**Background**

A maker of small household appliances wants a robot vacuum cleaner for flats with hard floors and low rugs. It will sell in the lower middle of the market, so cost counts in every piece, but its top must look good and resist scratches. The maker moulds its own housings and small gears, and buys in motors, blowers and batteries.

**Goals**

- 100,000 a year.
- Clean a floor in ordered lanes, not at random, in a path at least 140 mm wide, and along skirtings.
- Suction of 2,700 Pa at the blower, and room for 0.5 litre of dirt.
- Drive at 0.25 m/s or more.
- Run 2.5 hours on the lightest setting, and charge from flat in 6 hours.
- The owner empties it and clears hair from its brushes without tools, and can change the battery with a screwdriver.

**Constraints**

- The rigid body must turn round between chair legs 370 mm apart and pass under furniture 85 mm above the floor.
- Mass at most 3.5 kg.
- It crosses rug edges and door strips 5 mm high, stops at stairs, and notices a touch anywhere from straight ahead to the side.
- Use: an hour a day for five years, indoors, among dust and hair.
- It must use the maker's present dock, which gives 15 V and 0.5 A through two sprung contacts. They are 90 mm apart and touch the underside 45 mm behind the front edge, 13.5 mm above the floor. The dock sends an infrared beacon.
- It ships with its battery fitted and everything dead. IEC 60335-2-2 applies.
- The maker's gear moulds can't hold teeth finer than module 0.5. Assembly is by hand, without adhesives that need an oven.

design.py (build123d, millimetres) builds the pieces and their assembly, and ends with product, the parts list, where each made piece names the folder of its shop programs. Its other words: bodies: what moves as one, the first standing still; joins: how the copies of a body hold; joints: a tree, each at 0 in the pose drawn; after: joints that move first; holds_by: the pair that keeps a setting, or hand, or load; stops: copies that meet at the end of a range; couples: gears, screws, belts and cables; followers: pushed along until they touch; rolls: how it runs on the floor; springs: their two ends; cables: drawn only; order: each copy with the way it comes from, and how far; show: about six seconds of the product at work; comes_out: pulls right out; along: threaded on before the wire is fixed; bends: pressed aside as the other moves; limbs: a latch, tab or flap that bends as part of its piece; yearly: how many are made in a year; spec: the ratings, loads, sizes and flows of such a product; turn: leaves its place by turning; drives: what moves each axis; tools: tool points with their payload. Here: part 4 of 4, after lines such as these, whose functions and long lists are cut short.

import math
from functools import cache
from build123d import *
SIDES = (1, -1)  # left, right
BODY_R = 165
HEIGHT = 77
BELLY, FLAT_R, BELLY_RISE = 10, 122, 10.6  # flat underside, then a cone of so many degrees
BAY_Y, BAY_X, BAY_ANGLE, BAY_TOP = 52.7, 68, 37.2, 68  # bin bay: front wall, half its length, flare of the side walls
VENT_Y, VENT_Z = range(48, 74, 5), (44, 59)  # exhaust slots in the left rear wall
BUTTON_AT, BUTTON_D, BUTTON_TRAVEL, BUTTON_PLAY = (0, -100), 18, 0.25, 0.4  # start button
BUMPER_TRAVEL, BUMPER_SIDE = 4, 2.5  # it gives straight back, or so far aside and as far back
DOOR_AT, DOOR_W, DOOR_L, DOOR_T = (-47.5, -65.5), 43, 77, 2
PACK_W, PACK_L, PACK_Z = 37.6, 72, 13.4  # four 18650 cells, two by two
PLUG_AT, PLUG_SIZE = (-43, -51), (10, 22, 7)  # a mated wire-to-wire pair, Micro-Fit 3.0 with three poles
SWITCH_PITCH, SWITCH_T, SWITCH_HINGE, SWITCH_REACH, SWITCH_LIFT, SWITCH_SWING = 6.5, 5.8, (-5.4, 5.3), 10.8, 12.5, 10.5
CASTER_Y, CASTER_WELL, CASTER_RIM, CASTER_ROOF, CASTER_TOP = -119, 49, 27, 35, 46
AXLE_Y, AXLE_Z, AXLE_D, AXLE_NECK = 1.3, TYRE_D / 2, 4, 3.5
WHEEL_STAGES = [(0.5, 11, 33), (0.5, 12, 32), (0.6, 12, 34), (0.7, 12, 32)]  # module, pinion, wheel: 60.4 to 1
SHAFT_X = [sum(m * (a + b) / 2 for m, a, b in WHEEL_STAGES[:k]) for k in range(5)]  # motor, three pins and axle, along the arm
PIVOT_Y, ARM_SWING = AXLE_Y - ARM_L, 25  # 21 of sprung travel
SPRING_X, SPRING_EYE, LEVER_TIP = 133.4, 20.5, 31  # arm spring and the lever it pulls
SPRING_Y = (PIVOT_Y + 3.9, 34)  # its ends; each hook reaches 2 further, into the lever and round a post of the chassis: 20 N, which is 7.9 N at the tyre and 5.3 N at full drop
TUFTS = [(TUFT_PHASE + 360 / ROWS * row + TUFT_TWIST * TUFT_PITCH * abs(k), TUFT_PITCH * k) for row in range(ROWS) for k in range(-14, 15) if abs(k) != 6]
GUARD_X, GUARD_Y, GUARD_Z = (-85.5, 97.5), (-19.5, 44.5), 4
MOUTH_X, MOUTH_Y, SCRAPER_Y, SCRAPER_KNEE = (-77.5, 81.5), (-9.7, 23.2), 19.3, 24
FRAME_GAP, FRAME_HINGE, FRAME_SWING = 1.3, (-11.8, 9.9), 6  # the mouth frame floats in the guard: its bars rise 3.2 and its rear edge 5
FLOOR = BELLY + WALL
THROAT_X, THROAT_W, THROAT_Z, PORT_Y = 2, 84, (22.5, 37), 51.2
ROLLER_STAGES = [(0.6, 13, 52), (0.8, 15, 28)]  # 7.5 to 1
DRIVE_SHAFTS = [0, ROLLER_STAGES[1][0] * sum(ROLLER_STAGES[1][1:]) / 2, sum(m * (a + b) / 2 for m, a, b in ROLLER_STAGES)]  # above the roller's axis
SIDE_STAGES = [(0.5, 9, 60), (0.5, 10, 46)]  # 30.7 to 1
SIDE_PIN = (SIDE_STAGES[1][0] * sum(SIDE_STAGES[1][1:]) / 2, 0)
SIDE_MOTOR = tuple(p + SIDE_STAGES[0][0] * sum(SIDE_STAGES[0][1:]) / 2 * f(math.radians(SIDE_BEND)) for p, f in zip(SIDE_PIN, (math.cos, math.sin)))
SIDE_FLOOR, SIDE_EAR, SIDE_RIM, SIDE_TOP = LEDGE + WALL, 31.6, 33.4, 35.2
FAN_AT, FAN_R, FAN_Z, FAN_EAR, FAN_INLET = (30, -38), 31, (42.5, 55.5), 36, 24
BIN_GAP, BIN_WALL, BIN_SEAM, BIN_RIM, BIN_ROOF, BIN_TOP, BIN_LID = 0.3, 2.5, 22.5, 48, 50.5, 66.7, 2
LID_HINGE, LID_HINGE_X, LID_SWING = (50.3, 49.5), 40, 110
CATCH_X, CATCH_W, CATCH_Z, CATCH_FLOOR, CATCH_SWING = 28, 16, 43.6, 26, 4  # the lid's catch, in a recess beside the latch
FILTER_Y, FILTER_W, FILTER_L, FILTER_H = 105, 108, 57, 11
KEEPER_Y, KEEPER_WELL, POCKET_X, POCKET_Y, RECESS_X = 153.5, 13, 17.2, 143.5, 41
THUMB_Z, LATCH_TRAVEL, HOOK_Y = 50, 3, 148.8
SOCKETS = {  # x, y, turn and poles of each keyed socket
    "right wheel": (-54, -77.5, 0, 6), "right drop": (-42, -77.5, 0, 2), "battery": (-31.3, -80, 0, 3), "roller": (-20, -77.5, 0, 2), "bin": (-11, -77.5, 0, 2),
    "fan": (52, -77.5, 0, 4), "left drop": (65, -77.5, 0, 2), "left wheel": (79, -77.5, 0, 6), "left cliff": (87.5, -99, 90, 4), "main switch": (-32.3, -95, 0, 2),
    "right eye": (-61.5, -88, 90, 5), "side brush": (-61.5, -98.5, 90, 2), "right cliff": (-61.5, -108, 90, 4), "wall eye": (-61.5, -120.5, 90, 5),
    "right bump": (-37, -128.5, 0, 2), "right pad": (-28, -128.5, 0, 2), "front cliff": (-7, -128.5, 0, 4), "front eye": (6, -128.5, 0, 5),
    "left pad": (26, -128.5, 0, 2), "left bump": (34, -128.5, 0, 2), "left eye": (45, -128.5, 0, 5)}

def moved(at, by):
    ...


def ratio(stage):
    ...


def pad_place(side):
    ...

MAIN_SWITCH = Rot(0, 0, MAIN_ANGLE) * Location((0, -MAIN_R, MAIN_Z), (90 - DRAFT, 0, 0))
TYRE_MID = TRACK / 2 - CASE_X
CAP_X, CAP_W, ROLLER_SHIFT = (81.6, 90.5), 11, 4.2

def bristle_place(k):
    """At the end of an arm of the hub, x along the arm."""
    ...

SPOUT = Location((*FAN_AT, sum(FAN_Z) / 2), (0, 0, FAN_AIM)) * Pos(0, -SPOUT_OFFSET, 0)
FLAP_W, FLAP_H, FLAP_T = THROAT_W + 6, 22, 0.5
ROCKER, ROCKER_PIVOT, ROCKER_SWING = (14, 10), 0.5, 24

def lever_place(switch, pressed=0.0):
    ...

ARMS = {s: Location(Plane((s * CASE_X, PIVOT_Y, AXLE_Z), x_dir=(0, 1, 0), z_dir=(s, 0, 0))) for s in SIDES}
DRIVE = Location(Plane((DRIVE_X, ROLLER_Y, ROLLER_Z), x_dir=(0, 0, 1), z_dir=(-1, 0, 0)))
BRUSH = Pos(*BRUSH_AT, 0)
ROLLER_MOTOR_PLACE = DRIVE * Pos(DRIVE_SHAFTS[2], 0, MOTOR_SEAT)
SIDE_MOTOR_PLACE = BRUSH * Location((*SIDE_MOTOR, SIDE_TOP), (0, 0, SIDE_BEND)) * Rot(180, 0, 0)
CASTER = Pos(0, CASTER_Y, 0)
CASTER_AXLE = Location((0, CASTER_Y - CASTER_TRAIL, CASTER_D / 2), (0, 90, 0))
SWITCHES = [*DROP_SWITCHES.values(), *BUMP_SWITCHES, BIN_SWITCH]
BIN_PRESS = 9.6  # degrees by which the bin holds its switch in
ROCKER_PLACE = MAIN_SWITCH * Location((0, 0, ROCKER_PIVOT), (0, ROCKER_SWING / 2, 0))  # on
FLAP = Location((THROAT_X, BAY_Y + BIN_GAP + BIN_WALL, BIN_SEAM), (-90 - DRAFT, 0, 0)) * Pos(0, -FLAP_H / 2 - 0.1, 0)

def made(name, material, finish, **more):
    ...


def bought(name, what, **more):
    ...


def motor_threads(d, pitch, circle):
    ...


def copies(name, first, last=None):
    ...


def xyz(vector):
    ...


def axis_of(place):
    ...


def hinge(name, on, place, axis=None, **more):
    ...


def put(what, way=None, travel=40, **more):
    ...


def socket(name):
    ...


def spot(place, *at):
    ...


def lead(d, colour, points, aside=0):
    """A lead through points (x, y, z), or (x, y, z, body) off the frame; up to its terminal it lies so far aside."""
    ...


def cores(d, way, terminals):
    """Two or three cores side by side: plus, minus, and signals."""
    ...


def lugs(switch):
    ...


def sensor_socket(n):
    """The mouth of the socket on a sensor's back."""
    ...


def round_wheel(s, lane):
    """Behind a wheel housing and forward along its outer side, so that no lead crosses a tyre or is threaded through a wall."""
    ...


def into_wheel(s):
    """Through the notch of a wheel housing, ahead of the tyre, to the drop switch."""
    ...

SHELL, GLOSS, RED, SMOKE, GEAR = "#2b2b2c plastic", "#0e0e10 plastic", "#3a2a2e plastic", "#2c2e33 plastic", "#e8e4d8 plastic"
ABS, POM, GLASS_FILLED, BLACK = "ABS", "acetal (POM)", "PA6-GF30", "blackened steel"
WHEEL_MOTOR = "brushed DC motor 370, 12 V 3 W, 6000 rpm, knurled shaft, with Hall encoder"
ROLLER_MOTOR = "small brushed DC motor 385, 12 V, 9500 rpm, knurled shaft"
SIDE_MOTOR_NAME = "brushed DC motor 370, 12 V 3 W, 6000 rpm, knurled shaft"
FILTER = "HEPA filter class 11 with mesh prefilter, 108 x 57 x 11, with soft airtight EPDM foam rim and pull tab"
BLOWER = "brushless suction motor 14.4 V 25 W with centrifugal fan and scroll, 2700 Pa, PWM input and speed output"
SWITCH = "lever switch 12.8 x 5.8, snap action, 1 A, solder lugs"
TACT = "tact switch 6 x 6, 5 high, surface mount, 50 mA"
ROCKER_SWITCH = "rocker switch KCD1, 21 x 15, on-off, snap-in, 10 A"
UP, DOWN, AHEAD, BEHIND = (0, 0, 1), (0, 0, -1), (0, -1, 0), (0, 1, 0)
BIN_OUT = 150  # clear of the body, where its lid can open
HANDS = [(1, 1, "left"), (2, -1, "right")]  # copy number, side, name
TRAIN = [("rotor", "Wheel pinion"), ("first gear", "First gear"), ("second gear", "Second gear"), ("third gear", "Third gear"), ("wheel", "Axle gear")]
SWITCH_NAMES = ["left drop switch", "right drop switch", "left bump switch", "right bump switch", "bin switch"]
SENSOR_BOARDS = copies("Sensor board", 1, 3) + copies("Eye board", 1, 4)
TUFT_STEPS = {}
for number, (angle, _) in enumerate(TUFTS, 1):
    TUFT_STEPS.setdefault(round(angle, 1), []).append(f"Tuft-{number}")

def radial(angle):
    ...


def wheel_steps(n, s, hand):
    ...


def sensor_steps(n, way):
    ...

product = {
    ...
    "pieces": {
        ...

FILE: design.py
        **made("Sensor window", "PC", RED), **made("Sensor board", "FR4", "green plastic"), **made("Eye board", "FR4", "green plastic"), **made("Main board", "FR4", "green plastic"),
        **made("Caster bowl", ABS, GLOSS), **made("Caster roller", "PA6", GLOSS), **made("Caster stem", "cold-heading steel C10C", "zinc steel"),
        **{k: v for hand in ("left", "right") for k, v in {**made(f"Gear case {hand}", GLASS_FILLED, GLOSS), **made(f"Gear cover {hand}", GLASS_FILLED, GLOSS),
                                                          **made(f"Wheel housing {hand}", ABS, GLOSS)}.items()},
        **made("Wheel pinion", "PA6", GEAR), **made("First gear", POM, GEAR), **made("Second gear", "PA6", GEAR), **made("Third gear", POM, GEAR), **made("Axle gear", "PA6", GEAR),
        **made("Axle", "stainless steel 304", "stainless steel"), **made("Wheel hub", ABS, GLOSS), **made("Tyre", "TPE", "#232324 rubber"),
        **made("Arm spring", "spring steel", BLACK), **made("Latch spring", "stainless steel 304", "stainless steel"),
        **made("Roller housing", ABS, GLOSS), **made("Drive plate", GLASS_FILLED, SHELL), **made("Drive case", GLASS_FILLED, SHELL),
        **made("Roller pinion", "PA6", GEAR), **made("Roller cluster gear", POM, GEAR), **made("Roller gear", "PA6", GEAR),
        **made("Roller core", ABS, "#5a5a5c plastic"), **made("Roller blade", "TPE", "#505052 rubber"),
        **made("Roller drive end", ABS, "#505052 plastic"), **made("Roller idle end", ABS, "#505052 plastic"), **made("Roller cap", POM, SHELL),
        **made("Guard", ABS, SHELL), **made("Mouth frame", ABS, SHELL), **made("Scraper", "TPE", "#1a1a1b rubber"), **made("Clamp strip", ABS, SHELL),
        **made("Side gear case", ABS, SHELL), **made("Side gear lid", ABS, SHELL),
        **made("Side pinion", "PA6", GEAR), **made("Side cluster gear", POM, GEAR), **made("Brush gear", "PA6", GEAR),
        **made("Felt seal", "felt", "grey felt"), **made("Brush hub", "PP", SHELL),
        **made("Suction duct", ABS, "#b9b9b4 plastic"), **made("Duct lid", ABS, "#b9b9b4 plastic"), **made("Exhaust tube", ABS, "#b9b9b4 plastic"), **made("Exhaust lid", ABS, "#b9b9b4 plastic"),
        **made("Fan damper", "rubber", "black rubber"), **made("Fan gasket", "foam", "black foam"), **made("Inlet gasket", "foam", "black foam"), **made("Outlet gasket", "foam", "black foam"),
        **made("Bin base", "PC", SMOKE), **made("Bin body", "PC", SMOKE), **made("Bin lid", "PC", SMOKE), **made("Lid cover", "PC", SMOKE),
        **made("Bin flap", "rubber", "black rubber"), **made("Bin latch", POM, SHELL),
        **bought("Top glass", "toughened glass disc 289 x 3, black, with a 20.5 hole", material="glass", finish=GLOSS, grams=490),
        **bought("Shell screw", "TAPPING 2.9x9.5", finish=BLACK), **bought("Fan screw", "TAPPING 2.9x13"),
        **{k: v for name in ("Housing screw", "Head screw", "Bright screw", "Duct screw") for k, v in bought(name, "TAPPING 2.9x9.5").items()},
        **{k: v for name in ("Cover screw", "Drive screw", "Side screw") for k, v in bought(name, "TAPPING 2.2x9.5").items()},
        **bought("Switch screw", "TAPPING 2x10"), **bought("Leaf screw", "TAPPING 2.2x5"),
        **{k: v for name in ("Strip screw", "Door screw", "Board screw", "Drive case screw") for k, v in bought(name, "TAPPING 2.2x6.5").items()},
        **bought("Clamp screw", "TAPPING 2.2x6.5", finish=BLACK), **bought("Keeper screw", "TAPPING 2.9x9.5", finish=BLACK),
        **bought("Keeper washer", "large or penny washer ISO7093 M3, 9 x 0.8, zinc steel", material="steel", finish=BLACK, grams=0.35),
        **bought("Motor screw", "ISO7045 M2x4"), **bought("Roller motor screw", "ISO7045 M2.5x6"),  # both with a locking patch
        **bought("Caster clip", "DIN6799 3.2"), **bought("Fan sleeve", "spacer sleeve 4 x 3.1 x 4, brass", material="brass", finish="brass", grams=0.2),
        **bought("Gear pin", "ISO2338 2x16"), **bought("Drive pin", "ISO2338 2x14"), **bought("Side pin", "ISO2338 2x12"),
        **bought("Roller pin", "headed pin 3 x 12, head 4.5 x 1, tip knurled, stainless", material="stainless steel 304", finish="stainless steel", grams=0.8),
        **bought("Hinge pin", "knurled pin 2 x 8, one end knurled, stainless", material="stainless steel 304", finish="stainless steel", grams=0.2),
        **bought("Caster pin", "knurled pin 2.5 x 36, one end knurled, stainless", material="stainless steel 304", finish="stainless steel", grams=1.4),
        **bought("Bearing inner ring", "BEARING 6800"), **bought("Bearing outer ring", "BEARING 6800"),
        **{k: v for name, size, grams in (("Axle bush", "4 x 8 x 8", 2), ("Cap bush", "3 x 6 x 4", 0.6), ("Brush bush", "6 x 8 x 6 with flange 10 x 1", 1.1))
           for k, v in bought(name, f"sintered bronze bush {size}", material="sintered bronze SINT-A50, oil-soaked", finish="bronze, brass-coloured", grams=grams).items()},
        **bought("Wheel motor", WHEEL_MOTOR, material="steel", finish="zinc steel", grams=60, threads=motor_threads(2, 0.4, 17)),
        **bought("Wheel motor shaft", WHEEL_MOTOR, material="steel", finish="steel", grams=0.3),
        **bought("Roller motor", ROLLER_MOTOR, material="steel", finish="zinc steel", grams=75, threads=motor_threads(2.5, 0.45, 16)),
        **bought("Roller motor shaft", ROLLER_MOTOR, material="steel", finish="steel", grams=0.5),
        **bought("Side motor", SIDE_MOTOR_NAME, material="steel", finish="zinc steel", grams=53, threads=motor_threads(2, 0.4, 17)),
        **bought("Side motor shaft", SIDE_MOTOR_NAME, material="steel", finish="steel", grams=0.3),
        **bought("Blower", BLOWER, material="PBT-GF30", finish="black plastic", grams=135), **bought("Impeller", BLOWER, material="PBT-GF30", finish="white plastic", grams=25),
        **bought("Battery", "lithium-ion battery pack 14.4 V 2600 mAh, four 18650 cells, with thermistor and protection board, delivered in shipping mode, which charging voltage ends", material="PVC", finish="blue plastic", grams=205),
        **bought("Battery plug", "wire-to-wire plug and receptacle, Micro-Fit 3.0, three poles, keyed and latched, 8 A", material="PA6", finish="black plastic", grams=2),
        **bought("Main switch", ROCKER_SWITCH, material="PA6", finish="black plastic", grams=3), **bought("Main rocker", ROCKER_SWITCH, material="PA6", finish="black plastic", grams=0.7),
        **bought("Filter", FILTER, material="PP", finish="white plastic", grams=25), **bought("Filter rim", FILTER, material="foam", finish="black foam", grams=0.3),
        **bought("Lid seal", "self-adhesive soft airtight EPDM foam tape 4 x 2, cut to length", material="foam", finish="black foam", grams=0.4),
        **bought("Tuft", "tuft of nylon bristles, 2.2 across, with anchor staple", material="PA6", finish="black plastic", grams=0.03),
        **bought("Bristles", "bundle of nylon bristles, 55 long, with anchor staple", material="PA6", finish="#7d7d7d plastic", grams=0.4),
        **bought("Switch", SWITCH, material="pbt", finish="black plastic", grams=0.5), **bought("Switch lever", SWITCH, material="stainless steel 301", finish="stainless steel", grams=0.1),
        **bought("Start switch", TACT, material="pbt", finish="black plastic", grams=0.25), **bought("Start plunger", TACT, material="pbt", finish="black plastic", grams=0.03),
    },
    "bodies": {
        "frame": ["Chassis-1"],
        "bumper": ["Bumper-1", "Bumper window-1", "Bumper strip-1", *copies("Strip screw", 1, 8)],
        "button": ["Button-1", "Start plunger-1"],
        "caster": ["Caster bowl-1", "Caster stem-1", "Caster clip-1", "Caster pin-1"],
        "caster roller": ["Caster roller-1"],
        **{k: v for n, s, hand in HANDS for k, v in {
            f"{hand} arm": [f"Gear case {hand}-1", f"Gear cover {hand}-1", f"Wheel motor-{n}", f"Axle bush-{n}", *copies("Cover screw", 4 * n - 3, 4 * n),
                            *copies("Gear pin", 3 * n - 2, 3 * n), *copies("Motor screw", 2 * n - 1, 2 * n)],
            f"{hand} rotor": [f"Wheel motor shaft-{n}", f"Wheel pinion-{n}"],
            **{f"{hand} {body}": [f"{gear}-{n}"] for body, gear in TRAIN[1:4]},
            f"{hand} wheel": [f"Tyre-{n}", f"Wheel hub-{n}", f"Axle-{n}", f"Axle gear-{n}"]}.items()},
        "roller": ["Roller core-1", "Roller drive end-1", "Roller idle end-1", "Roller pin-1", "Roller gear-1", "Bearing inner ring-1",
                   "Roller blade-1", *copies("Tuft", 1, len(TUFTS))],
        "mouth": ["Mouth frame-1", "Scraper-1", "Clamp strip-1", *copies("Clamp screw", 1, 4)],
        "roller cluster": ["Roller cluster gear-1"],
        "roller rotor": ["Roller motor shaft-1", "Roller pinion-1"],
        "side brush": ["Brush gear-1", "Brush hub-1", *copies("Bristles", 1, 3)],
        "side cluster": ["Side cluster gear-1"],
        "side rotor": ["Side motor shaft-1", "Side pinion-1"],
        "fan": ["Impeller-1"],
        "bin": ["Bin base-1", "Bin body-1", "Bin flap-1", "Latch spring-1", *copies("Hinge pin", 3, 4)],
        "lid": ["Bin lid-1", "Lid cover-1", "Filter-1", "Filter rim-1", "Lid seal-1"],
        "rocker": ["Main rocker-1"],
        "latch": ["Bin latch-1", "Keeper washer-1", "Keeper screw-1"],
        **{name: [f"Switch lever-{n}"] for n, name in enumerate(SWITCH_NAMES, 1)},
    },
    "joins": [
        ["Top glass-1", "Top shell-1", "glue"],  # double-sided tape, which isn't drawn
        ["Bumper window-1", "Bumper-1", "weld"], ["Start switch-1", "Main board-1", "solder"], ["Button-1", "Start plunger-1", "rests"],
        *[[f"Charging pad-{n}", "Chassis-1", "stake"] for n in (1, 2)],
        *[[copy, f"Sensor window-{n}", "glue"] for n, board in enumerate(SENSOR_BOARDS, 1) for copy in (f"Sensor screen-{n}", board)],
        *[[f"Sensor window-{n}", "Chassis-1", "glue"] for n in range(1, 8)],  # a spot of hot-melt, which lets go for a repair
        ["Roller drive end-1", "Roller core-1", "glue"], ["Roller idle end-1", "Roller core-1", "glue"],
        ["Caster stem-1", "Caster bowl-1", "press"], ["Caster pin-1", "Caster bowl-1", "press"], ["Caster clip-1", "Caster stem-1", "snap"],
        *[[a, b, "press"] for n, s, hand in HANDS for a, b in (
            (f"Axle bush-{n}", f"Gear case {hand}-1"), *[(pin, f"Gear case {hand}-1") for pin in copies("Gear pin", 3 * n - 2, 3 * n)],
            (f"Wheel pinion-{n}", f"Wheel motor shaft-{n}"), (f"Axle gear-{n}", f"Axle-{n}"), (f"Wheel hub-{n}", f"Axle-{n}"))],
        *[[f"Tyre-{n}", f"Wheel hub-{n}", "overmould"] for n in (1, 2)], ["Roller blade-1", "Roller core-1", "overmould"],
        *[[a, b, "press"] for a, b in (
            ("Bearing outer ring-1", "Drive plate-1"), ("Bearing inner ring-1", "Roller gear-1"), ("Drive pin-1", "Drive plate-1"), ("Roller pinion-1", "Roller motor shaft-1"),
            ("Roller pin-1", "Roller idle end-1"), ("Cap bush-1", "Roller cap-1"),
            ("Side pinion-1", "Side motor shaft-1"), ("Side pin-1", "Side gear case-1"), ("Brush bush-1", "Side gear case-1"))],
        *[[f"Hinge pin-{n}", holder, "press"] for n, holder in enumerate(("Guard-1", "Guard-1", "Bin body-1", "Bin body-1"), 1)],
        *[[copy, "Roller core-1", "press"] for copy in copies("Tuft", 1, len(TUFTS))],  # each is held by its staple, which cuts into the hole's wall
        *[[copy, "Brush hub-1", "press"] for copy in copies("Bristles", 1, 3)],  # stapled likewise
        ["Brush hub-1", "Brush gear-1", "snap"], ["Exhaust tube-1", "Blower-1", "glue"], ["Battery pad-1", "Battery door-1", "glue"],
        ["Guard-1", "Chassis-1", "snap"], ["Felt seal-1", "Side gear case-1", "glue"], ["Duct lid-1", "Suction duct-1", "weld"],
        ["Fan gasket-1", "Suction duct-1", "glue"], ["Outlet gasket-1", "Suction duct-1", "glue"], ["Inlet gasket-1", "Roller housing-1", "glue"],
        ["Bin body-1", "Bin base-1", "weld"], ["Lid seal-1", "Bin lid-1", "glue"],
        ["Bin flap-1", "Bin body-1", "glue"],  # along its top edge only
        ["Lid cover-1", "Bin lid-1", "weld"], ["Filter rim-1", "Bin lid-1", "press"], ["Exhaust lid-1", "Exhaust tube-1", "weld"],
        ["Main switch-1", "Chassis-1", "snap"], ["Battery plug-1", "Battery-1", "rests"],
    ],
    "joints": [
        *[joint for n, s, hand in HANDS for joint in (
            hinge(f"{hand} arm", "frame", ARMS[s], [-1, 0, 0], range=[0, ARM_SWING], lifted=True),
            *[hinge(f"{hand} {body}", f"{hand} arm", ARMS[s] * Pos(x, 0, TYRE_MID if body == "wheel" else 6), [1, 0, 0]) for x, (body, _) in zip(SHAFT_X, TRAIN)])],
        hinge("caster", "frame", CASTER * Pos(0, 0, CASTER_ROOF + 5)), hinge("caster roller", "caster", CASTER_AXLE),
        *[hinge(name, "frame", DRIVE * Pos(x, 0, z), [1, 0, 0]) for name, x, z in zip(("roller", "roller cluster", "roller rotor"), DRIVE_SHAFTS, (0, 5, 0))],  # it sweeps back, up the scraper
        hinge("side brush", "frame", BRUSH * Pos(0, 0, 23)), hinge("side cluster", "frame", BRUSH * Pos(*SIDE_PIN, 30)), hinge("side rotor", "frame", BRUSH * Pos(*SIDE_MOTOR, SIDE_TOP)),
        hinge("fan", "frame", Pos(*FAN_AT, FAN_Z[0] - 5)),
        {"name": "bumper", "type": "slide", "on": "frame", "moves": "bumper", "at": [0, -BODY_R, 45], "axis": BEHIND, "range": [0, BUMPER_TRAVEL]},  # a knock on a flank slides it 2.5 aside and 2.5 back along its V seats
        {"name": "button", "type": "slide", "on": "frame", "moves": "button", "at": [*BUTTON_AT, HEIGHT], "axis": DOWN, "range": [-BUTTON_PLAY, BUTTON_TRAVEL],
         "holds_by": "hand"},  # the switch's own dome holds it at 0
        {"name": "latch", "type": "slide", "on": "bin", "moves": "latch", "at": [0, KEEPER_Y, THUMB_Z], "axis": DOWN, "range": [0, LATCH_TRAVEL]},
        {"name": "bin", "type": "slide", "on": "frame", "moves": "bin", "at": [0, 100, BIN_SEAM], "axis": BEHIND, "range": [0, BIN_OUT], "comes_out": True, "after": {"latch": LATCH_TRAVEL}},
        hinge("lid", "bin", Pos(0, *LID_HINGE), [1, 0, 0], range=[0, LID_SWING], holds_by="hand", after={"latch": LATCH_TRAVEL, "bin": BIN_OUT, "catch": CATCH_SWING}),
        hinge("mouth", "frame", Pos(THROAT_X, *FRAME_HINGE), [1, 0, 0], range=[0, FRAME_SWING], holds_by="load"),  # the floor lifts it, and it falls back
        hinge("rocker", "frame", ROCKER_PLACE, xyz(-MAIN_SWITCH.y_axis.direction), range=[0, ROCKER_SWING], holds_by=["Main switch-1", "Main rocker-1"]),
        *[hinge(name, "frame", lever_place(place), xyz(-place.z_axis.direction), range=[-pressed, SWITCH_SWING - pressed])
          for name, place, pressed in zip(SWITCH_NAMES, SWITCHES, (0, 0, 0, 0, BIN_PRESS))],
    ],
    "stops": [
        *[stop for n, s, hand in HANDS for stop in ({"joint": f"{hand} arm", "at": 0, "between": [f"Gear case {hand}-1", f"Wheel housing {hand}-1"]},
                                                    {"joint": f"{hand} arm", "at": ARM_SWING, "between": [f"Gear case {hand}-1", "Chassis-1"]})],
        {"joint": "bumper", "at": 0, "between": ["Bumper-1", "Chassis-1"]}, {"joint": "bumper", "at": BUMPER_TRAVEL, "between": ["Bumper-1", "Chassis-1"]},
        {"joint": "button", "at": -BUTTON_PLAY, "between": ["Button-1", "Top shell-1"]}, {"joint": "button", "at": BUTTON_TRAVEL, "between": ["Start plunger-1", "Start switch-1"]},
        {"joint": "latch", "at": 0, "between": ["Keeper washer-1", "Bin base-1"]}, {"joint": "latch", "at": LATCH_TRAVEL, "between": ["Bin latch-1", "Bin base-1"]},
        {"joint": "bin", "at": 0, "between": ["Bin body-1", "Inlet gasket-1"]},
        {"joint": "lid", "at": 0, "between": ["Lid seal-1", "Bin body-1"]}, {"joint": "lid", "at": LID_SWING, "between": ["Bin lid-1", "Bin body-1"]},
        {"joint": "mouth", "at": 0, "between": ["Mouth frame-1", "Guard-1"]}, {"joint": "mouth", "at": FRAME_SWING, "between": ["Mouth frame-1", "Roller housing-1"]},
        *[{"joint": "rocker", "at": at, "between": ["Main rocker-1", "Main switch-1"]} for at in (0, ROCKER_SWING)],
    ],
    "couples": [
        *[{"follows": f"{hand} {TRAIN[k][0]}", "drive": f"{hand} {TRAIN[k + 1][0]}", "ratio": -ratio(WHEEL_STAGES[k]), "between": [f"{TRAIN[k][1]}-{n}", f"{TRAIN[k + 1][1]}-{n}"]}
          for n, s, hand in HANDS for k in (3, 2, 1, 0)],
        {"follows": "roller cluster", "drive": "roller", "ratio": -ratio(ROLLER_STAGES[1]), "between": ["Roller cluster gear-1", "Roller gear-1"]},
        {"follows": "roller rotor", "drive": "roller cluster", "ratio": -ratio(ROLLER_STAGES[0]), "between": ["Roller pinion-1", "Roller cluster gear-1"]},
        {"follows": "side cluster", "drive": "side brush", "ratio": -ratio(SIDE_STAGES[1]), "between": ["Side cluster gear-1", "Brush gear-1"]},
        {"follows": "side rotor", "drive": "side cluster", "ratio": -ratio(SIDE_STAGES[0]), "between": ["Side pinion-1", "Side cluster gear-1"]},
    ],
    "followers": [{"joint": name, "between": [f"Switch lever-{n}", pusher], "toward": -1}
                  for n, (name, pusher) in enumerate(zip(SWITCH_NAMES, ("Gear cover left-1", "Gear cover right-1", "Bumper-1", "Bumper-1", "Bin body-1")), 1)],
    "drives": [  # the motors' torque at best efficiency and at their current limit, through their gears
        *[{"joint": f"{hand} wheel", "by": [f"Wheel motor-{n}", f"Wheel motor shaft-{n}"], "rated": 0.1, "peak": 0.35, "speed": 500} for n, s, hand in HANDS],
        {"joint": "roller", "by": ["Roller motor-1", "Roller motor shaft-1"], "rated": 0.05, "peak": 0.14, "speed": 6500},
        {"joint": "side brush", "by": ["Side motor-1", "Side motor shaft-1"], "rated": 0.04, "peak": 0.15, "speed": 1000},
        {"joint": "fan", "by": ["Blower-1", "Impeller-1"], "rated": 0.006, "peak": 0.008, "speed": 150000},
    ],
    "tools": [{"on": "Bin base-1", "at": [0, FILTER_Y, 25], "payload_kg": 0.2}],
    "rolls": {"along": AHEAD, "wheels": [["left wheel", "Tyre-1"], ["right wheel", "Tyre-2"], ["caster roller", "Caster roller-1"]]},
    "bends": [["Bumper spring-1", "Bumper-1"]],

    "limbs": [{"name": "flap", "of": "Bin flap-1", "box": [[-THROAT_W, -4, -1], [THROAT_W, FLAP_H, 2]], "at": xyz((FLAP * Pos(0, -4, FLAP_T)).position), "axis": [1, 0, 0], "range": [0, 70]},
              {"name": "catch", "of": "Bin lid-1", "box": [[CATCH_X - 9, POCKET_Y + 3, CATCH_FLOOR], [CATCH_X + 9, 156, CATCH_Z + 19]], "at": [CATCH_X, POCKET_Y + 4.2, CATCH_Z + 19],
               "axis": [1, 0, 0], "range": [0, CATCH_SWING]}],
    "springs": [
        *[{"copy": f"Arm spring-{n}", "from": [f"{hand} arm", [s * SPRING_X, SPRING_Y[0], AXLE_Z + SPRING_EYE]], "to": ["frame", [s * SPRING_X, SPRING_Y[1], AXLE_Z + SPRING_EYE]]} for n, s, hand in HANDS],
        {"copy": "Latch spring-1", "from": ["bin", [0, KEEPER_Y, BIN_SEAM + 2]], "to": ["latch", [0, KEEPER_Y, THUMB_Z - 2]]},
    ],
    # Rails: 14.4 V from the pack through a 5 A fuse and the main switch, 3.2 A at full suction and 6 A until a jam is cut off; 3.3 V, 0.6 A, from a step-down converter on pack or dock;
    # a switched 3.3 V for encoders and sensors; 15 V, 0.5 A, from the dock's pads to a synchronous buck-boost charger, which always draws all that the board leaves of the 0.5 A and ends at 16.7 V.
    # The charger is off until the controller, which then runs on the dock, has read the thermistor; its voltage wakes the pack from shipping mode.
    # During the charge the sensors are off and the controller sleeps between readings, at 10 mA or less.
    # Wheel motors: a DRV8870 each, limited to 0.49 A; six cores carry motor, encoder supply and two phases. Side motor: a DRV8870, limited to 0.33 A. Roller motor (2 A): a low-side MOSFET.
    # Blower: 14.4 V, 1.7 A, PWM and speed signal. Seven infrared sensors: steady supply, ground, an ADC input and the emitter's pulse each; the four eyes also a beacon input.
    # Five lever switches: an input each. The 12 V motors are run at 70 to 85% duty. There are no brakes.
    # The main switch cuts the pack from all drives and all logic; the start button and the wheel switches stop the drives through the controller.
    # Switches, motors and pads come with their leads on; each pad's lead is welded to a tab and has a plug of its own, which passes the pad's window.
    "cables": [
        *cores(1.4, [(*SOCKETS["battery"][:2], 59.4), (-31.5, -69, 59.8), (-33, -52, 61), (-38, -38, 62), (-49, -36, 61.5), (-56, -45, 60), (-56, -58, 58), (-50, -66, 55.5)],
               [(PLUG_AT[0] + k, PLUG_AT[1] - PLUG_SIZE[1] / 2, PACK_Z + PACK_W + 2.5) for k in (3, 0, -3)]),  # its loop lets the plug hang below the belly
        *[lead(1.4, colour, [(PLUG_AT[0] + k, PLUG_AT[1] + PLUG_SIZE[1] / 2, PACK_Z + PACK_W + 2.5), (-47 + k / 2, -35.5 + k / 2, 55), (-53 - k / 2, -40, 54), (-53 - k / 2, -47, PACK_Z + PACK_W)])
          for colour, k in (("red", 3), ("black", 0), ("yellow", -3))],
        *[lead(1.6, "red", [*[(*moved(SOCKETS["main switch"], (2 * s, y)), 62) for y in (-5, -13)], (-37, -117, 66), (-45, -110, 69), (-62, -70, 69.5), *round_wheel(-1, 0)[:2],
                            (-100, 38, 64), (-112, 45, 52), spot(MAIN_SWITCH, s * 3.5, 0, -18)], s * 0.8) for s in SIDES],
        *cores(1.2, [socket("left wheel"), (77, -70, 66), (72, -61, 58), (71, -53, 47)], [(79.7, PIVOT_Y + y, AXLE_Z + 8.6, "left arm") for y in (-3, 0, 3)]),
        *cores(1.2, [socket("right wheel"), (-61, -72, 66), (-70.5, -63, 60), (-73, -54, 48)], [(-79.7, PIVOT_Y + y, AXLE_Z + 8.6, "right arm") for y in (3, 0, -3)]),
        *cores(0.9, [socket("left drop"), (72, -64, 67), *into_wheel(1)], lugs(SWITCHES[0])),
        *cores(0.9, [socket("right drop"), (-50, -66, 67), (-72, -57, 66.5), *into_wheel(-1)], lugs(SWITCHES[1])),
        *cores(1.4, [socket("roller"), (-21, -68, 66), (-27, -35, 63), (-33, -6, 58)], [spot(ROLLER_MOTOR_PLACE, s * 9.2, 0, -41) for s in SIDES]),
        *cores(1.1, [socket("side brush"), (-68, -95, 68), (-78, -95, 69.8)], [spot(SIDE_MOTOR_PLACE, s * 8.1, 0, -34.4) for s in SIDES]),
        *cores(1.3, [socket("fan"), (53, -71, 65), (57, -66, 54), (54.5, -62.5, 42), (48, -56, 40.4)], [(40.6 + k, -48.6 + k, 40.4) for k in (1.2, 0, -1.2)]),
        *cores(0.9, [socket("bin"), (-12, -68, 65), (-15, -35, 55), (-19, 5, 49), (-21, 30, 46)], lugs(SWITCHES[4])),
        *cores(0.9, [socket("left bump"), (34, -135, 63), (35, -137, 52), (46, -126, 48), (64, -117, 46), (78, -113, 43)], lugs(SWITCHES[2])),
        *cores(0.9, [socket("right bump"), (-36, -135, 63), (-35, -137, 52), (-46, -126, 49), (-66, -120, 49), (-79, -116.5, 47)], lugs(SWITCHES[3])),
        *cores(0.8, [socket("front cliff"), (-6, -135, 64), (-1, -139, 54), (9, -146, 42)], sensor_socket(1)),
        *cores(0.8, [socket("left cliff"), (90, -88, 67), *round_wheel(1, 1), (145, -9, 56), (147, -19, 42)], sensor_socket(2)),
        *cores(0.8, [socket("right cliff"), (-55, -97, 68), (-72, -60, 69), *round_wheel(-1, 1), (-145, -8, 54), (-144.5, -26, 46), (-143.5, -40, 39)], sensor_socket(3)),
        *cores(0.8, [socket("front eye"), (3, -134, 67), (-7, -142, 67)], sensor_socket(4)),
        *cores(0.8, [socket("left eye"), (52, -122, 68), (76, -114, 68), (93, -107, 67)], sensor_socket(5)),
        *cores(0.8, [socket("right eye"), (-72, -83, 67), (-91, -84, 68), (-106, -93, 67)], sensor_socket(6)),
        *cores(0.8, [socket("wall eye"), (-52, -103, 69), (-76, -64, 70.3), *round_wheel(-1, 2), (-143, -13, 68)], sensor_socket(7)),
        *[lead(1.2, colour, [socket(f"{hand} pad"), (s * 27, -135, 63), (s * 28, -138, 50), (s * 33, -127, 31), (s * 35.3, -119.4, 16.8)]) for (_, s, hand), colour in zip(HANDS, ("black", "red"))],
    ],
    "order": [
        put("Chassis-1"),
        *[step for n in (1, 2, 3) for step in sensor_steps(n, DOWN)],
        put(copies("Charging pad", 1, 2), xyz(-pad_place(1).z_axis.direction), 15),
        put("Bumper spring-1", AHEAD, 10), put(copies("Leaf screw", 1, 2), AHEAD, 10),
        {"group": "caster", "steps": [put("Caster bowl-1"), put("Caster stem-1", UP, 10), put("Caster roller-1", DOWN, 25), put("Caster pin-1", (1, 0, 0))]},
        put("@caster", DOWN, 45), put("Caster clip-1", AHEAD, 8),
        put(["Main switch-1", "Main rocker-1"], axis_of(MAIN_SWITCH), 25),
        *[step for hand in HANDS for step in wheel_steps(*hand)],
        {"group": "head", "steps": [
            put("Roller housing-1"),
            {"group": "roller drive", "steps": [
                put("Drive plate-1"), put(["Bearing outer ring-1", "Bearing inner ring-1"], (-1, 0, 0), 10), put("Drive pin-1", (-1, 0, 0), 10),
                put(["Roller motor-1", "Roller motor shaft-1"], (1, 0, 0), 20), put(copies("Roller motor screw", 1, 2), (-1, 0, 0), 10),
                *[put(name, (-1, 0, 0), 20) for name in ("Roller pinion-1", "Roller gear-1", "Roller cluster gear-1", "Drive case-1")], put(copies("Drive case screw", 1, 2), (-1, 0, 0), 15)]},
            put("@roller drive", (-1, 0, 0), 50), put(copies("Drive screw", 1, 2), (-1, 0, 0), 20),
            put(["Switch-5", "Switch lever-5"], UP, 20), put("Switch screw-5", UP, 20), put("Inlet gasket-1", BEHIND, 10)]},
        put("@head", UP, 80), put(copies("Head screw", 1, 3), UP, 60), put("Bright screw-1", DOWN, 15),
        {"group": "side drive", "steps": [
            put("Side gear case-1"), put("Brush bush-1", UP, 20), put("Side pin-1", UP, 20), put("Felt seal-1", DOWN, 5), put("Brush gear-1", UP, 25), put("Side cluster gear-1", UP, 15),
            {"group": "side motor", "steps": [put("Side gear lid-1"), put(["Side motor-1", "Side motor shaft-1"], UP, 15), put(copies("Motor screw", 5, 6), DOWN, 10), put("Side pinion-1", DOWN, 10)]},
            put("@side motor", UP, 15)]},
        put("@side drive", UP, 60), put(copies("Side screw", 1, 3), UP),
        *[put([f"Switch-{n}", f"Switch lever-{n}"], UP) for n in (3, 4)], put(copies("Switch screw", 3, 4), UP),
        *[step for n in (4, 5, 6, 7) for step in sensor_steps(n, UP)],
        put(copies("Fan damper", 1, 2), UP),
        {"group": "exhaust", "steps": [put("Exhaust tube-1"), put("Exhaust lid-1", UP, 10)]},
        {"group": "fan", "steps": [put(["Blower-1", "Impeller-1"]), put("@exhaust", xyz(SPOUT.x_axis.direction), 10)]}, put("@fan", UP, 50),
        put(copies("Fan sleeve", 1, 2), UP), put(copies("Fan screw", 1, 2), UP),
        {"group": "duct", "steps": [put("Suction duct-1"), put("Duct lid-1", UP, 10), put("Fan gasket-1", DOWN, 5), put("Outlet gasket-1", BEHIND, 10)]},
        put("@duct", UP, 25), put(copies("Duct screw", 1, 2), UP, 20),
        {"group": "board", "steps": [put("Main board-1"), put(["Start switch-1", "Start plunger-1"], UP, 10)]}, put("@board", UP, 25), put(copies("Board screw", 1, 4), UP, 20),
        {"group": "bin", "steps": [
            put("Bin body-1"), put("Bin flap-1", BEHIND, 10), put("Bin base-1", DOWN, 10), put("Latch spring-1", UP, 50), put("Bin latch-1", UP, 50),
            put("Keeper washer-1", DOWN, 15), put("Keeper screw-1", DOWN, 20),
            {"group": "lid", "steps": [put("Bin lid-1"), put("Lid cover-1", UP, 10), put("Lid seal-1", DOWN, 20), put(["Filter-1", "Filter rim-1"], DOWN, 20)]},
            put("@lid", UP, 20, turn={"at": [0, *LID_HINGE], "axis": [1, 0, 0], "angle": 30}), put("Hinge pin-3", (1, 0, 0), 10), put("Hinge pin-4", (-1, 0, 0), 10)]},
        put("@bin", BEHIND, 120),
        put("Button-1", UP, 20), put("Top shell-1", UP, 65), put(copies("Shell screw", 1, 8), DOWN, 65), put("Top glass-1", UP, 10),
        {"group": "bumper", "steps": [put("Bumper-1"), put("Bumper window-1", AHEAD, 30)]}, {"put": ["@bumper"], "path": [[0, 0, 5], [0, -180, 0]]},
        put("Bumper strip-1", DOWN, 20), put(copies("Strip screw", 1, 8), DOWN, 15),
        {"group": "pack", "steps": [put("Battery-1"), put("Battery plug-1", UP, 10)]}, put("@pack", DOWN, 60),
        {"group": "door", "steps": [put("Battery door-1"), put("Battery pad-1", UP, 10)]},
        put("@door", (0.9, 0, -0.4), 20, turn={"at": [DOOR_AT[0] - DOOR_W / 2, 0, FLOOR], "axis": [0, 1, 0], "angle": 15}), put("Door screw-1", DOWN, 15),
        {"group": "roller", "steps": [
            put("Roller core-1"), put("Roller blade-1", in_place="poured"), *[put(tufts, radial(angle), 15) for angle, tufts in TUFT_STEPS.items()],
            put("Roller drive end-1", (-1, 0, 0), 10), put("Roller idle end-1", (1, 0, 0), 10), put("Cap bush-1", (1, 0, 0), 10), put("Roller pin-1", (1, 0, 0), 15), put("Roller cap-1", (1, 0, 0), 10)]},
        {"put": ["@roller"], "path": [[ROLLER_SHIFT, 0, 0], [0, 0, -50]]},
        {"group": "mouth", "steps": [put("Mouth frame-1"), put("Scraper-1", DOWN, 10), put("Clamp strip-1", DOWN, 10), put(copies("Clamp screw", 1, 4), DOWN, 15)]},
        {"group": "guard", "steps": [put("Guard-1"), put("@mouth", UP, 25), put("Hinge pin-1", (-1, 0, 0), 10), put("Hinge pin-2", (1, 0, 0), 20)]},
        {"put": ["@guard"], "turn": {"at": [0, GUARD_Y[0], BELLY], "axis": [1, 0, 0], "angle": -20}, "path": [[0, 1.3, -0.5], [0, 0, -25]]},
        {"group": "side brush", "steps": [put("Brush hub-1"), *[put(f"Bristles-{k + 1}", xyz(bristle_place(k).x_axis.direction), 10) for k in range(3)]]}, put("@side brush", DOWN, 25),
    ],
    "show": [
        {"move": {"button": BUTTON_TRAVEL}, "seconds": 0.2}, {"move": {"button": 0}, "seconds": 0.2},
        {"move": {"caster": 180, "roll": 40, "roller": 360, "side brush": 240, "fan": 1440}, "seconds": 0.7},
        {"move": {"roll": 400, "roller": 1800, "side brush": 1080, "fan": 7200, "mouth": FRAME_SWING}, "seconds": 2, "steady": True},
        {"move": {"bumper": BUMPER_TRAVEL, "mouth": 0}, "seconds": 0.3},
        {"move": {"bumper": 0, "caster": 360, "roll": 250, "roller": 2520, "side brush": 1440, "fan": 10080}, "seconds": 1},
        {"move": {"latch": LATCH_TRAVEL}, "seconds": 0.2}, {"move": {"bin": BIN_OUT}, "seconds": 0.8},
        {"move": {"catch": CATCH_SWING}, "seconds": 0.2}, {"move": {"lid": LID_SWING}, "seconds": 0.8},
    ],
    "spec": {
        "size": [2 * BODY_R, 2 * BODY_R, HEIGHT], "grams": 3000, "volts": 14.4, "watts": 15, "run_hours": 2.5,  # at the lightest load; full suction takes 46 W
        "flows": [  # from the mouth to the filter, and from the filter to the exhaust
            {"of": "air", "bar": 0.027, "in": [THROAT_X, MOUTH_Y[0] + 1, 5], "out": [0, FILTER_Y, BIN_ROOF - 5], "open": {"flap": 70}, "bore": 6},
            {"of": "air", "bar": 0.027, "in": [0, BAY_Y + 12, 60], "out": [145, VENT_Y[2], sum(VENT_Z) / 2], "bore": 4}],
    },
}
